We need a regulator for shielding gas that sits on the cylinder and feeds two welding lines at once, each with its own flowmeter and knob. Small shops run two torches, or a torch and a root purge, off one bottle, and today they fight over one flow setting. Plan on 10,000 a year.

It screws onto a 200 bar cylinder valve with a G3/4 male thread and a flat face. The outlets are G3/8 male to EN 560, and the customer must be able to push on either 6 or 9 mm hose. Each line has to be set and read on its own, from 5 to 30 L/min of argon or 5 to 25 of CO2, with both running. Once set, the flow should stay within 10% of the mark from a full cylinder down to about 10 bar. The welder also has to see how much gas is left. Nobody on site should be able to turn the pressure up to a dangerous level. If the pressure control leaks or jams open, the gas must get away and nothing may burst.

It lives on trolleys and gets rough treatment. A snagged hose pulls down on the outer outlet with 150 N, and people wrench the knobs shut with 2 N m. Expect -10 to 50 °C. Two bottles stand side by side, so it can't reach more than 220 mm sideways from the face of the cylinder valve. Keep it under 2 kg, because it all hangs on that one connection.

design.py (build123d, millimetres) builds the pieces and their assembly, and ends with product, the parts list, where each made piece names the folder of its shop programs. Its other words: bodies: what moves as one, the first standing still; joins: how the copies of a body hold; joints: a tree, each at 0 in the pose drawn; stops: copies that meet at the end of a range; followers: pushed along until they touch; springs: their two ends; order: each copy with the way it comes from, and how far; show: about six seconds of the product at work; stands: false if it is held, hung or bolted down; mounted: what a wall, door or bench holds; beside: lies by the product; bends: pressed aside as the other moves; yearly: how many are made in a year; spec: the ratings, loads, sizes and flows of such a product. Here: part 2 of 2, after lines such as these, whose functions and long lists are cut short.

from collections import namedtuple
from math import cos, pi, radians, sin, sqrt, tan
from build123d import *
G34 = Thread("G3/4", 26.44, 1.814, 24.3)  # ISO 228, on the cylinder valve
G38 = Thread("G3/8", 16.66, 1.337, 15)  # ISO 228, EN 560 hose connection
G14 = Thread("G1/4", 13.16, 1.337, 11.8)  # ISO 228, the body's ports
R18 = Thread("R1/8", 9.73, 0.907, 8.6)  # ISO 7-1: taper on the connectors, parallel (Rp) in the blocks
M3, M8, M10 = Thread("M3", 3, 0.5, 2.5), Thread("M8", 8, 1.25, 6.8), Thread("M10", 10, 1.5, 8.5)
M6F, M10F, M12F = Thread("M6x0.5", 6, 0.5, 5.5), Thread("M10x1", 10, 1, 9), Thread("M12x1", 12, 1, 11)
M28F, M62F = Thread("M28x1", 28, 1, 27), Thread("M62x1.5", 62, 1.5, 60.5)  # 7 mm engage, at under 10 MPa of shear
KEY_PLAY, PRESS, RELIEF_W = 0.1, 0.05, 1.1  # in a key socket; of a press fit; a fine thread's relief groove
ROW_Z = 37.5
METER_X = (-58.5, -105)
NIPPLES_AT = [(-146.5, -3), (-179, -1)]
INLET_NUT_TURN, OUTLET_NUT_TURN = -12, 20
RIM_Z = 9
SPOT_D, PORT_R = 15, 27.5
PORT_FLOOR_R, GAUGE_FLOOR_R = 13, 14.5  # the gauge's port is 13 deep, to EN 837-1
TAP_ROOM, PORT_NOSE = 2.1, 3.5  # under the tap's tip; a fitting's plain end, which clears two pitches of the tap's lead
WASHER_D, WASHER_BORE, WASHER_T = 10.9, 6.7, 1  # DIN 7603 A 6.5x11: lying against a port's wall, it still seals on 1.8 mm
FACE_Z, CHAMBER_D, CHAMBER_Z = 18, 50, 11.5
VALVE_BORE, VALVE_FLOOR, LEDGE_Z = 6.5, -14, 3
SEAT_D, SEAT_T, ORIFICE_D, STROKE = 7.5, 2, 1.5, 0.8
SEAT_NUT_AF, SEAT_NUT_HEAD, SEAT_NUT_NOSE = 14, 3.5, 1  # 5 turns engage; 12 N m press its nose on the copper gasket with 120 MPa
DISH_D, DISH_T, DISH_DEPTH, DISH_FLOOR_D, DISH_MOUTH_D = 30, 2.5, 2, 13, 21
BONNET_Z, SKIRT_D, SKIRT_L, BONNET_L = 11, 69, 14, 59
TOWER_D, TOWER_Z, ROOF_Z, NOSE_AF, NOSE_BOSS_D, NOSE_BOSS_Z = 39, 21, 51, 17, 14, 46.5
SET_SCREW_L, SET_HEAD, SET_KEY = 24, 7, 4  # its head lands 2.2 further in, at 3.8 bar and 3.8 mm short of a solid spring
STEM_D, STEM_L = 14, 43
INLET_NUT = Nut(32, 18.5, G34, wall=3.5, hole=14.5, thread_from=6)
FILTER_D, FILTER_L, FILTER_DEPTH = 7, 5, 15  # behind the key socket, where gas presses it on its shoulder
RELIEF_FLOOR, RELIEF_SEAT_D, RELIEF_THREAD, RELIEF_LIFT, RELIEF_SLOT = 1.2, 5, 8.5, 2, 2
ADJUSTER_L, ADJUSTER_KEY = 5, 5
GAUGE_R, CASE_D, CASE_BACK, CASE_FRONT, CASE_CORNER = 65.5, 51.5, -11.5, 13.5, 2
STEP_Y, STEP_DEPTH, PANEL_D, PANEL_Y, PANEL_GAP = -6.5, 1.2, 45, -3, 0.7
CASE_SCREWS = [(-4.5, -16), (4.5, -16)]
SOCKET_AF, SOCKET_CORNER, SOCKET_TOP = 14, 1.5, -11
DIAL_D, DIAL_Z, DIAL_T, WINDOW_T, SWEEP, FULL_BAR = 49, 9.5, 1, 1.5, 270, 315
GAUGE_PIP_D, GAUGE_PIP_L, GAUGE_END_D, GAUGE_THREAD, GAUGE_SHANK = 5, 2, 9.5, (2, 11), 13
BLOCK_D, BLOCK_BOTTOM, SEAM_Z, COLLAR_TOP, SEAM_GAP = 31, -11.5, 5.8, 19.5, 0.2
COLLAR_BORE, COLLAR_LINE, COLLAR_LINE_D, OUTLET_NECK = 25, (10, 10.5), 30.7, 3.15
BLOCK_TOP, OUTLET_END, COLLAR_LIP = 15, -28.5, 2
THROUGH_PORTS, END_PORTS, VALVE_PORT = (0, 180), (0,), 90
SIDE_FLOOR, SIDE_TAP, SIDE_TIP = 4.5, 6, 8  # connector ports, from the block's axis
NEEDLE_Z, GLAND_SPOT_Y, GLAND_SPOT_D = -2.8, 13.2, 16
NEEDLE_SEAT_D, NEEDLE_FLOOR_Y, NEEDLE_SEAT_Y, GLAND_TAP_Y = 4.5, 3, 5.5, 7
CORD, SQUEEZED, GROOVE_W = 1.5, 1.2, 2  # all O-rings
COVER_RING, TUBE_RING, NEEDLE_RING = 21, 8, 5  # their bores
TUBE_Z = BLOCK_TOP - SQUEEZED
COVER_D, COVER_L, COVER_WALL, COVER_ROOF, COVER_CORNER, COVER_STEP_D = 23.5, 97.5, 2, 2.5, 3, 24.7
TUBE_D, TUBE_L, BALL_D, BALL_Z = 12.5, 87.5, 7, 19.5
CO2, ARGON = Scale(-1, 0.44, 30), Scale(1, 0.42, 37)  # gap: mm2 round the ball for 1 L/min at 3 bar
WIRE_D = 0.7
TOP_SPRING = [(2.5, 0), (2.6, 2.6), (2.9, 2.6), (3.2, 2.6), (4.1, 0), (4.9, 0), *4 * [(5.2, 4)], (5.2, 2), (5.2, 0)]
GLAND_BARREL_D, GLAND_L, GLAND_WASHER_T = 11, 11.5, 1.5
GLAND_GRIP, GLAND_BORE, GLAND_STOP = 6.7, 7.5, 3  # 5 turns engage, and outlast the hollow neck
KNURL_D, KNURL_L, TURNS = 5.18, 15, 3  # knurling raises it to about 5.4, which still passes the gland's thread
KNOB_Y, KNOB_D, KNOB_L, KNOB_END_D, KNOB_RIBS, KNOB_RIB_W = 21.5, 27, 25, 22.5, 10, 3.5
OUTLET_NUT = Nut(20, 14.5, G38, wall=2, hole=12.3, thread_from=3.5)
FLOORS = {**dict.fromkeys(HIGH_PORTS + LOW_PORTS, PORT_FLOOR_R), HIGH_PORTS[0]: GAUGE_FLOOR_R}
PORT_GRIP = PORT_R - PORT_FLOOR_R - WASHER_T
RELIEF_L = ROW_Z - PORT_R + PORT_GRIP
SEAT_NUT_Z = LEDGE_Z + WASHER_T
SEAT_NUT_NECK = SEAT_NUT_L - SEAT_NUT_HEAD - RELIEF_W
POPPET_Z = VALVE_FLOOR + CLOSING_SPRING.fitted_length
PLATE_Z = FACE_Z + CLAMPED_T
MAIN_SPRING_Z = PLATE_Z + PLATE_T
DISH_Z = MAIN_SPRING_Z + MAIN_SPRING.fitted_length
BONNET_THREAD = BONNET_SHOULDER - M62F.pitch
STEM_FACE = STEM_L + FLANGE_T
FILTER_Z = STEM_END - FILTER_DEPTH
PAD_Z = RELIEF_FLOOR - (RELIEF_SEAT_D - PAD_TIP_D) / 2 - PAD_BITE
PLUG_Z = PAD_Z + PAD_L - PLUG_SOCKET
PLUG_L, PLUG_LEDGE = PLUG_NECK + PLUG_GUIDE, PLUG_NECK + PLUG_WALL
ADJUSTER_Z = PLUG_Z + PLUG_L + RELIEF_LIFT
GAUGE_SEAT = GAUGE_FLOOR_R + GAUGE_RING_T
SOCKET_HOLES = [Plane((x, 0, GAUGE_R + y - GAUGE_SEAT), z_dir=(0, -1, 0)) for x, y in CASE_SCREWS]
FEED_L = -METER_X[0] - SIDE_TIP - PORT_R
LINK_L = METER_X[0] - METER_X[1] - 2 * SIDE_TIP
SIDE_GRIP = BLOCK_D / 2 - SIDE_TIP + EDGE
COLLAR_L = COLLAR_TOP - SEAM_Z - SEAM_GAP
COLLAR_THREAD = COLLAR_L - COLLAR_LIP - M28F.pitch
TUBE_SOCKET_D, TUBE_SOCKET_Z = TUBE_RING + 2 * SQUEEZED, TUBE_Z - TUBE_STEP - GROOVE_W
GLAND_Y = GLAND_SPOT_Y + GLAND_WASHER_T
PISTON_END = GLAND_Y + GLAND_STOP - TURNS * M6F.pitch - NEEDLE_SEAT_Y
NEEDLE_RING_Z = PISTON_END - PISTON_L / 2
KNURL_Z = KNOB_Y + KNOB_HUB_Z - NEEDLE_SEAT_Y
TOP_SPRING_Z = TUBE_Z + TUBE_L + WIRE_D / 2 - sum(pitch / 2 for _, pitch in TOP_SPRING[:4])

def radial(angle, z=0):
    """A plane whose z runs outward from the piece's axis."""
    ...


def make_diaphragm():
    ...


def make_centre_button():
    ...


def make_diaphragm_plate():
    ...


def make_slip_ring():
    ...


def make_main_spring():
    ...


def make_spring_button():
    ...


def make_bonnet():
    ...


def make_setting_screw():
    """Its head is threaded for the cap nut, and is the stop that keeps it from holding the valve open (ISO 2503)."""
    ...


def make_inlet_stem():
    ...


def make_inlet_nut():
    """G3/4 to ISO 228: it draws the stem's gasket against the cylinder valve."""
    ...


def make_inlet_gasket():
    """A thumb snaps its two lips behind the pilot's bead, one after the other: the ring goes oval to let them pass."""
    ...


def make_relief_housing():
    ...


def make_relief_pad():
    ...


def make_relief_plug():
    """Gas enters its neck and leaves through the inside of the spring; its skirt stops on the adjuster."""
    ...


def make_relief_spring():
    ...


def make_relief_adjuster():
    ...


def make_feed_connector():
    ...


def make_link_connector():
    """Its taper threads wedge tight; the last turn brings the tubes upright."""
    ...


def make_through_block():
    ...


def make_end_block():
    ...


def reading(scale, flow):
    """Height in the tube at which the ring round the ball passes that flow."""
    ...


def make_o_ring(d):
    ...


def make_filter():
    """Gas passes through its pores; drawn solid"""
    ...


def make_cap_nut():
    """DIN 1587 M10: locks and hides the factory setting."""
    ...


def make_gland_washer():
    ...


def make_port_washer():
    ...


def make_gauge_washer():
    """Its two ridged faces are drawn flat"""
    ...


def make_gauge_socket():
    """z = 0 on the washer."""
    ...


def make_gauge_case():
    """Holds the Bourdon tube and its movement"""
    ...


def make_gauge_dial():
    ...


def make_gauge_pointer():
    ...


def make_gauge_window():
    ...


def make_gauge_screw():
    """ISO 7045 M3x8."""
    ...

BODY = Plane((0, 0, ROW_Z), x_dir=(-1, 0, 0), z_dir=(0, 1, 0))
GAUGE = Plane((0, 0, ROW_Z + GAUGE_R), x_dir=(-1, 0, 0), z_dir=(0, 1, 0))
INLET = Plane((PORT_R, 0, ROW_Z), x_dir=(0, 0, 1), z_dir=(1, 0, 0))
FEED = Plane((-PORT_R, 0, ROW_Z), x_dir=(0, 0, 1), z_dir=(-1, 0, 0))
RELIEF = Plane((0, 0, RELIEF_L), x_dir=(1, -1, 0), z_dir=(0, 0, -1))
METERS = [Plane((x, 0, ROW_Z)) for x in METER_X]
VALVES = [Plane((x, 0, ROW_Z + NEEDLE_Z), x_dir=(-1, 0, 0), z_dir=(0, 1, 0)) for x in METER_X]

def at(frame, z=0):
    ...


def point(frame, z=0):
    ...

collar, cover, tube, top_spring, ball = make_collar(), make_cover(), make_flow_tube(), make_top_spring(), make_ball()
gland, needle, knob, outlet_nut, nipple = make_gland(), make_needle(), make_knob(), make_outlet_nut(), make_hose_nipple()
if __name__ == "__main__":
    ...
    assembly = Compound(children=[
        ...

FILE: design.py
        at(BODY, FACE_Z) * make_centre_button(),  # Centre button-1
        at(BODY, FACE_Z) * make_diaphragm(),  # Diaphragm-1
        at(BODY, PLATE_Z) * make_diaphragm_plate(),  # Diaphragm plate-1
        at(BODY, PLATE_Z) * make_slip_ring(),  # Slip ring-1
        at(BODY, MAIN_SPRING_Z) * make_main_spring(),  # Main spring-1
        at(BODY, DISH_Z) * make_spring_button(),  # Spring button-1

        at(BODY, BONNET_Z) * make_bonnet(),  # Bonnet-1
        at(BODY, DISH_Z + DISH_T - DISH_DEPTH + SET_SCREW_L) * make_setting_screw(),  # Setting screw-1
        at(BODY, BONNET_Z + BONNET_L) * make_cap_nut(),  # Cap nut-1
        at(INLET, PORT_FLOOR_R - PORT_R) * make_port_washer(),  # Inlet washer-1
        at(INLET) * make_inlet_stem(),  # Inlet stem-1
        at(INLET, STEM_L - INLET_NUT.wall) * Rot(Z=INLET_NUT_TURN) * make_inlet_nut(),  # Inlet nut-1
        at(INLET, STEM_FACE) * Rot(Z=90) * make_inlet_gasket(),  # Inlet gasket-1
        at(INLET, FILTER_Z) * make_filter(),  # Filter-1
        at(RELIEF, -WASHER_T) * make_port_washer(),  # Port washer-1
        at(RELIEF) * make_relief_housing(),  # Relief housing-1
        at(RELIEF, PAD_Z) * make_relief_pad(),  # Relief pad-1
        at(RELIEF, PLUG_Z) * make_relief_plug(),  # Relief plug-1
        at(RELIEF, PLUG_Z + PLUG_LEDGE) * make_relief_spring(),  # Relief spring-1
        at(RELIEF, ADJUSTER_Z) * make_relief_adjuster(),  # Relief adjuster-1
        Location((0, 0, ROW_Z + GAUGE_FLOOR_R)) * make_gauge_washer(),  # Gauge washer-1
        Location((0, 0, ROW_Z + GAUGE_SEAT)) * make_gauge_socket(),  # Gauge socket-1
        at(GAUGE) * make_gauge_case(),  # Gauge case-1
        at(GAUGE, DIAL_Z) * make_gauge_dial(),  # Gauge dial-1
        at(GAUGE, DIAL_Z) * Rot(Z=90 + SWEEP / 2) * make_gauge_pointer(),  # Gauge pointer-1
        at(GAUGE, CASE_FRONT) * make_gauge_window(),  # Gauge window-1
        *[at(GAUGE, CASE_BACK + STEP_DEPTH) * Location((x, y, 0), (180, 0, 30)) * make_gauge_screw() for x, y in CASE_SCREWS],  # Gauge screw
        at(FEED, PORT_FLOOR_R - PORT_R) * make_port_washer(),  # Port washer-2
        at(FEED) * make_feed_connector(),  # Feed connector-1
        at(METERS[0]) * make_through_block(),  # Through block-1
        Location((sum(METER_X) / 2, 0, ROW_Z), (0, 90, 0)) * make_link_connector(),  # Link connector-1
        at(METERS[1]) * make_end_block(),  # End block-1
        *[at(m, TUBE_SOCKET_Z + GROOVE_W / 2) * make_o_ring(TUBE_RING) for m in METERS],  # Tube O-ring
        *[at(m, TUBE_Z + SQUEEZED / 2) * make_o_ring(COVER_RING) for m in METERS],  # Cover O-ring
        *[at(m, TUBE_Z) * tube for m in METERS],  # Flow tube
        *[at(m, BALL_Z) * ball for m in METERS],  # Ball
        *[at(m, TOP_SPRING_Z) * top_spring for m in METERS],  # Top spring
        *[at(m, BLOCK_TOP) * cover for m in METERS],  # Cover
        *[at(m, COLLAR_TOP - COLLAR_L) * collar for m in METERS],  # Collar
        *[at(v, NEEDLE_SEAT_Y) * needle for v in VALVES],  # Needle
        *[at(v, NEEDLE_SEAT_Y + NEEDLE_RING_Z) * make_o_ring(NEEDLE_RING) for v in VALVES],  # Needle O-ring
        *[at(v, GLAND_SPOT_Y) * make_gland_washer() for v in VALVES],  # Gland washer
        *[at(v, GLAND_Y) * gland for v in VALVES],  # Gland
        *[at(v, KNOB_Y) * knob for v in VALVES],  # Knob
        *[Location((x, 0, 0), (0, 0, OUTLET_NUT_TURN)) * outlet_nut for x in METER_X],  # Outlet nut

        *[Location((x, y, 0)) * nipple for x, y in NIPPLES_AT],  # Hose nipple
    ])


def made(folder, *threads, material="brass C360", finish="brass", **more):
    return {"folder": folder, "material": material, "finish": finish, "threads": threads, **more}


def male(thread, z0, z1, on=Plane.XY):
    return {"male": True, "d": thread.d, "pitch": thread.pitch, "from": point(on, z0), "to": point(on, z1)}


def female(*where):
    return {**male(*where), "male": False}

def block_threads(ports):
    return [male(G38, OUTLET_END, BLOCK_BOTTOM - OUTLET_NECK), male(M28F, SEAM_Z + GROOVE_W, BLOCK_TOP),
            female(M12F, GLAND_TAP_Y, GLAND_SPOT_Y, radial(VALVE_PORT, NEEDLE_Z)), *[female(R18, SIDE_TAP, BLOCK_D / 2, radial(a)) for a in ports]]


def gauge_part(material, finish, grams, *threads):
    return {"bought": "pressure gauge 50 mm, 0-315 bar, G1/4, ISO 5171", "material": material, "finish": finish, "grams": grams, "threads": threads}


def washer(material, finish, grams):
    return {"bought": f"sealing washer DIN 7603 A 6.5x11, {material}", "material": material, "finish": finish, "grams": grams}


def o_ring(d):
    return {"bought": f"ORING {d}x{CORD}", "material": "rubber NBR"}


def joint(name, kind, frame, z, span, **more):
    return {"name": name, "type": kind, "on": "frame", "moves": name, "at": point(frame, z), "axis": list(frame.z_dir), "range": span, **more}


def put(way, travel, *copies):
    """One step for each copy, in turn."""
    return [{"put": [copy], "from": way, "travel": travel} for copy in copies]


def group(name, first, *steps):
    return {"group": name, "steps": [{"put": [first]}, *steps]}


RIGHT, LEFT, FRONT, BACK, ABOVE, BELOW = [1, 0, 0], [-1, 0, 0], [0, 1, 0], [0, -1, 0], [0, 0, 1], [0, 0, -1]
LINES = {1: "Through block-1", 2: "End block-1"}
OPEN, FULL_FLOW = 360 * TURNS, round(TUBE_Z + reading(ARGON, 32) - BALL_Z)  # degrees of a knob; a ball's rise at 32 L/min
BALL_RISE = round(TOP_SPRING_Z - BALL_Z - sqrt((BALL_D + WIRE_D) ** 2 / 4 - TOP_SPRING[0][0] ** 2), 1)
DIAPHRAGM_LIFT = 1.8  # past shut-off, overpressure lifts the plate against the bonnet's cone
NUT_SLIDE = PORT_R + STEM_L - INLET_NUT.wall - SKIRT_D / 2
NUT_ON, NUT_OFF = (int(360 * (ROW_Z + OUTLET_END - z) / G38.pitch) for z in (OUTLET_NUT.thread_from, OUTLET_NUT.length))

product = {
    "name": "Gas regulator with two flowmeters",
    "yearly": 10000,
    "pieces": {
        "Body": made("body", male(M62F, RIM_Z, FACE_Z), female(M12F, SEAT_NUT_Z, CHAMBER_Z),
                     *[female(G14, floor + TAP_ROOM, PORT_R, radial(a)) for a, floor in FLOORS.items()], material="brass CW617N"),
        "Closing spring": made("closing_spring", material="stainless spring steel 301", finish="stainless steel"),
        "Poppet": made("poppet"),
        "Seat gasket": washer("copper", "copper", 0.5),
        "Valve seat": made("valve_seat", material="PA6", finish="white plastic"),
        "Seat nut": made("seat_nut", male(M12F, SEAT_NUT_NOSE, SEAT_NUT_NECK)),
        "Centre button": made("centre_button", material="brass C260", set=True),
        "Diaphragm": made("diaphragm", material="rubber NBR", finish="black rubber"),  # the sheet has a nylon fabric ply
        "Diaphragm plate": made("diaphragm_plate", material="mild steel S235", finish="zinc steel"),
        "Slip ring": made("slip_ring", material="PET", finish="white plastic"),
        "Main spring": made("main_spring", material="spring steel", finish="zinc steel"),
        "Spring button": made("spring_button", material="steel DC01", finish="zinc steel"),
        "Bonnet": made("bonnet", female(M62F, 0, BONNET_THREAD), female(M8, NOSE_BOSS_Z, BONNET_L),
                       material="zinc", finish="black paint"),
        "Setting screw": made("setting_screw", male(M8, -SET_SCREW_L, -GROOVE_W), male(M10, 0, SET_HEAD),
                              material="cold-heading steel C10C", finish="zinc steel"),
        "Cap nut": {"bought": "DIN1587 M10", "finish": "chrome"},
        "Inlet washer": washer("copper", "copper", 0.5),
        "Inlet stem": made("inlet_stem", male(G14, PORT_NOSE - PORT_GRIP, 0)),
        "Inlet nut": made("inlet_nut", female(G34, INLET_NUT.thread_from, INLET_NUT.length)),
        "Inlet gasket": made("inlet_gasket", material="PA6", finish="white plastic"),
        "Filter": {"bought": f"porous sintered bronze filter {FILTER_D} x {FILTER_L}", "material": "sintered bronze", "finish": "bronze", "grams": 1},
        "Port washer": washer("PA6", "white plastic", 0.1),
        "Relief housing": made("relief_housing", male(G14, PORT_NOSE, PORT_GRIP), female(M10F, RELIEF_L - RELIEF_THREAD, RELIEF_L)),
        "Relief pad": made("relief_pad", material="rubber NBR", finish="black rubber"),
        "Relief plug": made("relief_plug"),
        "Relief spring": made("relief_spring", material="stainless spring steel 301", finish="stainless steel"),
        "Relief adjuster": made("relief_adjuster", male(M10F, 0, ADJUSTER_L)),
        "Gauge washer": {"bought": "copper profile sealing washer G1/4, for EN 837", "material": "copper", "finish": "copper", "grams": 1},
        "Gauge socket": gauge_part("brass", "brass", 45, male(G14, *GAUGE_THREAD), *[female(M3, 0, SOCKET_AF / 2, h) for h in SOCKET_HOLES]),
        "Gauge case": gauge_part("steel", "black paint", 40),
        "Gauge dial": gauge_part("aluminium", "white paint", 3),
        "Gauge pointer": gauge_part("aluminium", "black paint", 0.2),
        "Gauge window": gauge_part("PC", "clear", 4),
        "Gauge screw": {"bought": "ISO7045 M3x8", "finish": "chrome"},
        "Feed connector": made("feed_connector", male(G14, PORT_NOSE - PORT_GRIP, 0), male(R18, FEED_L - SIDE_GRIP, FEED_L)),
        "Through block": made("through_block", *block_threads(THROUGH_PORTS)),
        "Link connector": made("link_connector", *[male(R18, s * LINK_L / 2, s * (LINK_L / 2 - SIDE_GRIP)) for s in (-1, 1)]),
        "End block": made("end_block", *block_threads(END_PORTS)),
        "Tube O-ring": o_ring(TUBE_RING),
        "Cover O-ring": o_ring(COVER_RING),
        "Needle O-ring": o_ring(NEEDLE_RING),
        "Flow tube": made("flow_tube", material="PC", finish="clear"),
        "Ball": {"bought": f"BALL {BALL_D}", "material": "stainless steel 316", "finish": "stainless steel"},
        "Top spring": made("top_spring", material="stainless spring steel 301", finish="stainless steel", flexible=True),
        "Cover": made("cover", material="PC", finish="clear"),
        "Collar": made("collar", female(M28F, 0, COLLAR_THREAD)),
        "Needle": made("needle", male(M6F, PISTON_END + RELIEF_W, KNURL_Z)),
        "Gland": made("gland", male(M12F, -GLAND_GRIP, -RELIEF_W), female(M6F, GLAND_STOP, GLAND_L)),
        "Gland washer": {"bought": "sealing washer DIN 7603 A 12x15.5", "material": "copper", "finish": "copper", "grams": 1},
        "Knob": made("knob", material="ABS", finish="black plastic"),
        "Outlet nut": made("outlet_nut", female(G38, OUTLET_NUT.thread_from, OUTLET_NUT.length)),
        "Hose nipple": made("hose_nipple"),
    },
    "bodies": {
        "frame": ["Body-1"],
        "inlet nut": ["Inlet nut-1"],
        "diaphragm": ["Centre button-1", "Diaphragm plate-1"],
        "poppet": ["Poppet-1"],
        "relief": ["Relief plug-1", "Relief pad-1"],
        "pointer": ["Gauge pointer-1"],
        **{f"knob {n}": [f"Needle-{n}", f"Needle O-ring-{n}", f"Knob-{n}"] for n in LINES},
        **{f"float {n}": [f"Ball-{n}"] for n in LINES},
        **{f"outlet nut {n}": [f"Outlet nut-{n}"] for n in LINES},
    },
    "joins": [
        ["Centre button-1", "Diaphragm plate-1", "stake"],
        ["Gauge window-1", "Gauge case-1", "press"],  # snapped in by the gauge's maker
        ["Filter-1", "Inlet stem-1", "press"],
        ["Inlet gasket-1", "Inlet stem-1", "snap"],
        ["Valve seat-1", "Seat nut-1", "press"],
        ["Relief pad-1", "Relief plug-1", "press"],
        *[[f"Knob-{n}", f"Needle-{n}", "press"] for n in LINES],
        *[[copy, "Body-1", "glue"] for copy in ("Inlet stem-1", "Feed connector-1")],
        ["Relief adjuster-1", "Relief housing-1", "glue"],
        ["Feed connector-1", LINES[1], "glue"],
        *[["Link connector-1", copy, "glue"] for copy in LINES.values()],
    ],
    "joints": [
        joint("inlet nut", "turn-slide", INLET, STEM_L, [-NUT_SLIDE, 0]),  # on the cylinder valve it runs as a screw
        joint("diaphragm", "slide", BODY, FACE_Z, [0, DIAPHRAGM_LIFT], holds_by="load"),
        joint("poppet", "slide", BODY, POPPET_Z, [0, STROKE]),
        joint("relief", "slide", RELIEF, PLUG_Z, [0, RELIEF_LIFT], holds_by="load"),
        joint("pointer", "hinge", GAUGE, DIAL_Z, [-SWEEP, 0], holds_by="load"),
        *[joint(f"knob {n}", "screw", VALVES[n - 1], GLAND_Y, [0, OPEN], pitch=M6F.pitch,
                holds_by=[f"Needle O-ring-{n}", f"Gland-{n}"]) for n in LINES],
        *[joint(f"float {n}", "slide", METERS[n - 1], BALL_Z, [0, BALL_RISE], holds_by="load") for n in LINES],
        *[joint(f"outlet nut {n}", "screw", METERS[n - 1], OUTLET_END, [NUT_OFF, NUT_ON], pitch=G38.pitch, comes_out=True) for n in LINES],
    ],
    "stops": [
        {"joint": "inlet nut.slide", "at": 0, "between": ["Inlet nut-1", "Inlet stem-1"]},
        {"joint": "diaphragm", "at": 0, "between": ["Centre button-1", "Seat nut-1"]},
        {"joint": "diaphragm", "at": DIAPHRAGM_LIFT, "between": ["Diaphragm plate-1", "Bonnet-1"]},
        {"joint": "poppet", "at": STROKE, "between": ["Poppet-1", "Valve seat-1"]},
        {"joint": "relief", "at": 0, "between": ["Relief pad-1", "Relief housing-1"]},
        {"joint": "relief", "at": RELIEF_LIFT, "between": ["Relief plug-1", "Relief adjuster-1"]},
        *[{"joint": f"knob {n}", "at": 0, "between": [f"Needle-{n}", LINES[n]]} for n in LINES],
        *[{"joint": f"knob {n}", "at": OPEN, "between": [f"Needle-{n}", f"Gland-{n}"]} for n in LINES],
        *[{"joint": f"float {n}", "at": 0, "between": [f"Ball-{n}", f"Flow tube-{n}"]} for n in LINES],
        *[{"joint": f"float {n}", "at": BALL_RISE, "between": [f"Ball-{n}", f"Top spring-{n}"]} for n in LINES],
    ],
    "followers": [{"joint": "poppet", "between": ["Poppet-1", "Centre button-1"], "toward": 1}],
    "bends": [["Diaphragm-1", "Centre button-1"]],  # its middle is clamped to the button and moves with it
    "springs": [
        {"copy": "Main spring-1", "from": ["diaphragm", point(BODY, MAIN_SPRING_Z)], "to": ["frame", point(BODY, DISH_Z)]},
        {"copy": "Closing spring-1", "from": ["frame", point(BODY, VALVE_FLOOR)], "to": ["poppet", point(BODY, POPPET_Z)]},
        {"copy": "Relief spring-1", "from": ["relief", point(RELIEF, PLUG_Z + PLUG_LEDGE)], "to": ["frame", point(RELIEF, ADJUSTER_Z)]},
        *[{"copy": f"Top spring-{n}", "from": ["frame", point(METERS[n - 1], TUBE_Z + TUBE_L)],
           "to": ["frame", point(METERS[n - 1], BLOCK_TOP + COVER_L - COVER_ROOF)]} for n in LINES],
    ],
    "order": [
        {"put": ["Body-1"]},
        group("seat", "Seat nut-1", *put(BACK, 10, "Valve seat-1")),
        *put(FRONT, 40, "Closing spring-1", "Poppet-1", "Seat gasket-1", "@seat"),
        group("membrane", "Centre button-1", *put(FRONT, 15, "Diaphragm-1", "Diaphragm plate-1")),
        *put(FRONT, 60, "@membrane", "Slip ring-1", "Main spring-1", "Spring button-1", "Bonnet-1", "Setting screw-1", "Cap nut-1"),
        group("inlet", "Inlet stem-1", *put(RIGHT, 20, "Filter-1", "Inlet gasket-1"), *put(LEFT, 80, "Inlet nut-1")),
        *put(RIGHT, 25, "Inlet washer-1", "@inlet"),
        group("relief valve", "Relief housing-1", group("plug", "Relief plug-1", *put(ABOVE, 10, "Relief pad-1")),
              *put(BELOW, 25, "@plug", "Relief spring-1", "Relief adjuster-1")),
        *put(BELOW, 30, "Port washer-1", "@relief valve"),
        # The gauge comes assembled, with its two screws in
        {"group": "gauge", "steps": [{"put": ["Gauge socket-1", "Gauge case-1", "Gauge dial-1", "Gauge pointer-1", "Gauge window-1"]},
                                     *put(BACK, 15, "Gauge screw-1", "Gauge screw-2")]},
        *put(ABOVE, 30, "Gauge washer-1", "@gauge"),
        *put(LEFT, 25, "Port washer-2", "Feed connector-1", LINES[1], "Link connector-1", LINES[2]),
        *[step for n in LINES for step in (
            group(f"valve {n}", f"Needle-{n}", *put(FRONT, 35, f"Needle O-ring-{n}", f"Gland-{n}")),
            *put(FRONT, 40, f"Gland washer-{n}", f"@valve {n}", f"Knob-{n}"),
            *put(ABOVE, 110, *[f"{piece}-{n}" for piece in ("Tube O-ring", "Cover O-ring", "Flow tube", "Ball", "Top spring", "Cover", "Collar")]),
            *put(BELOW, 20, f"Outlet nut-{n}"),
            *put(ABOVE, 20, f"Hose nipple-{n}"))],
    ],
    "show": [
        {"move": {"inlet nut.turn": 360}, "seconds": 0.8},
        {"move": {"pointer": -SWEEP * 200 / FULL_BAR, "diaphragm": STROKE}, "seconds": 1},
        {"move": {"knob 1": 360, "float 1": FULL_FLOW, "diaphragm": STROKE - 0.1}, "seconds": 1.6},
        {"move": {"knob 2": 180, "float 2": FULL_FLOW / 2, "diaphragm": STROKE - 0.15}, "seconds": 1.4},
        {"move": {"knob 1": 0, "float 1": 0, "knob 2": 0, "float 2": 0, "diaphragm": STROKE}, "seconds": 1.4},
    ],
    "stands": False,
    "mounted": ["Inlet stem-1"],  # the inlet nut clamps it to the cylinder valve
    "beside": ["Hose nipple-1", "Hose nipple-2"],  # in use the outlet nuts clamp them in the blocks' cones, which seal
    "spec": {
        "mates": [["Inlet nut-1", "G3/4"], *[[copy, "G3/8"] for copy in LINES.values()]],
        "loads": [{"in": "Inlet stem-1", "bar": 200}, *[{"in": f"Cover-{n}", "bar": 19} for n in LINES],
                  {"on": LINES[2], "newtons": 150, "way": BELOW}, *[{"joint": f"knob {n}", "newton_metres": 2} for n in LINES]],
        "flows": [
            {"of": "argon", "bar": 200, "in": point(INLET, STEM_FACE), "out": point(FEED),
             "open": {"diaphragm": 0}, "shut": {"diaphragm": STROKE, "poppet": STROKE}},
            {"of": "argon", "bar": 5, "in": point(FEED), "out": point(RELIEF, RELIEF_L - 1),
             "open": {"relief": RELIEF_LIFT}, "shut": {"relief": 0}},
            *[{"of": "argon", "bar": 3, "in": point(FEED), "out": point(METERS[n - 1], OUTLET_END + 2),
               "open": {f"knob {n}": OPEN, f"float {n}": FULL_FLOW}, "shut": {f"knob {n}": 0, f"float {n}": FULL_FLOW}} for n in LINES],
        ],
    },
}
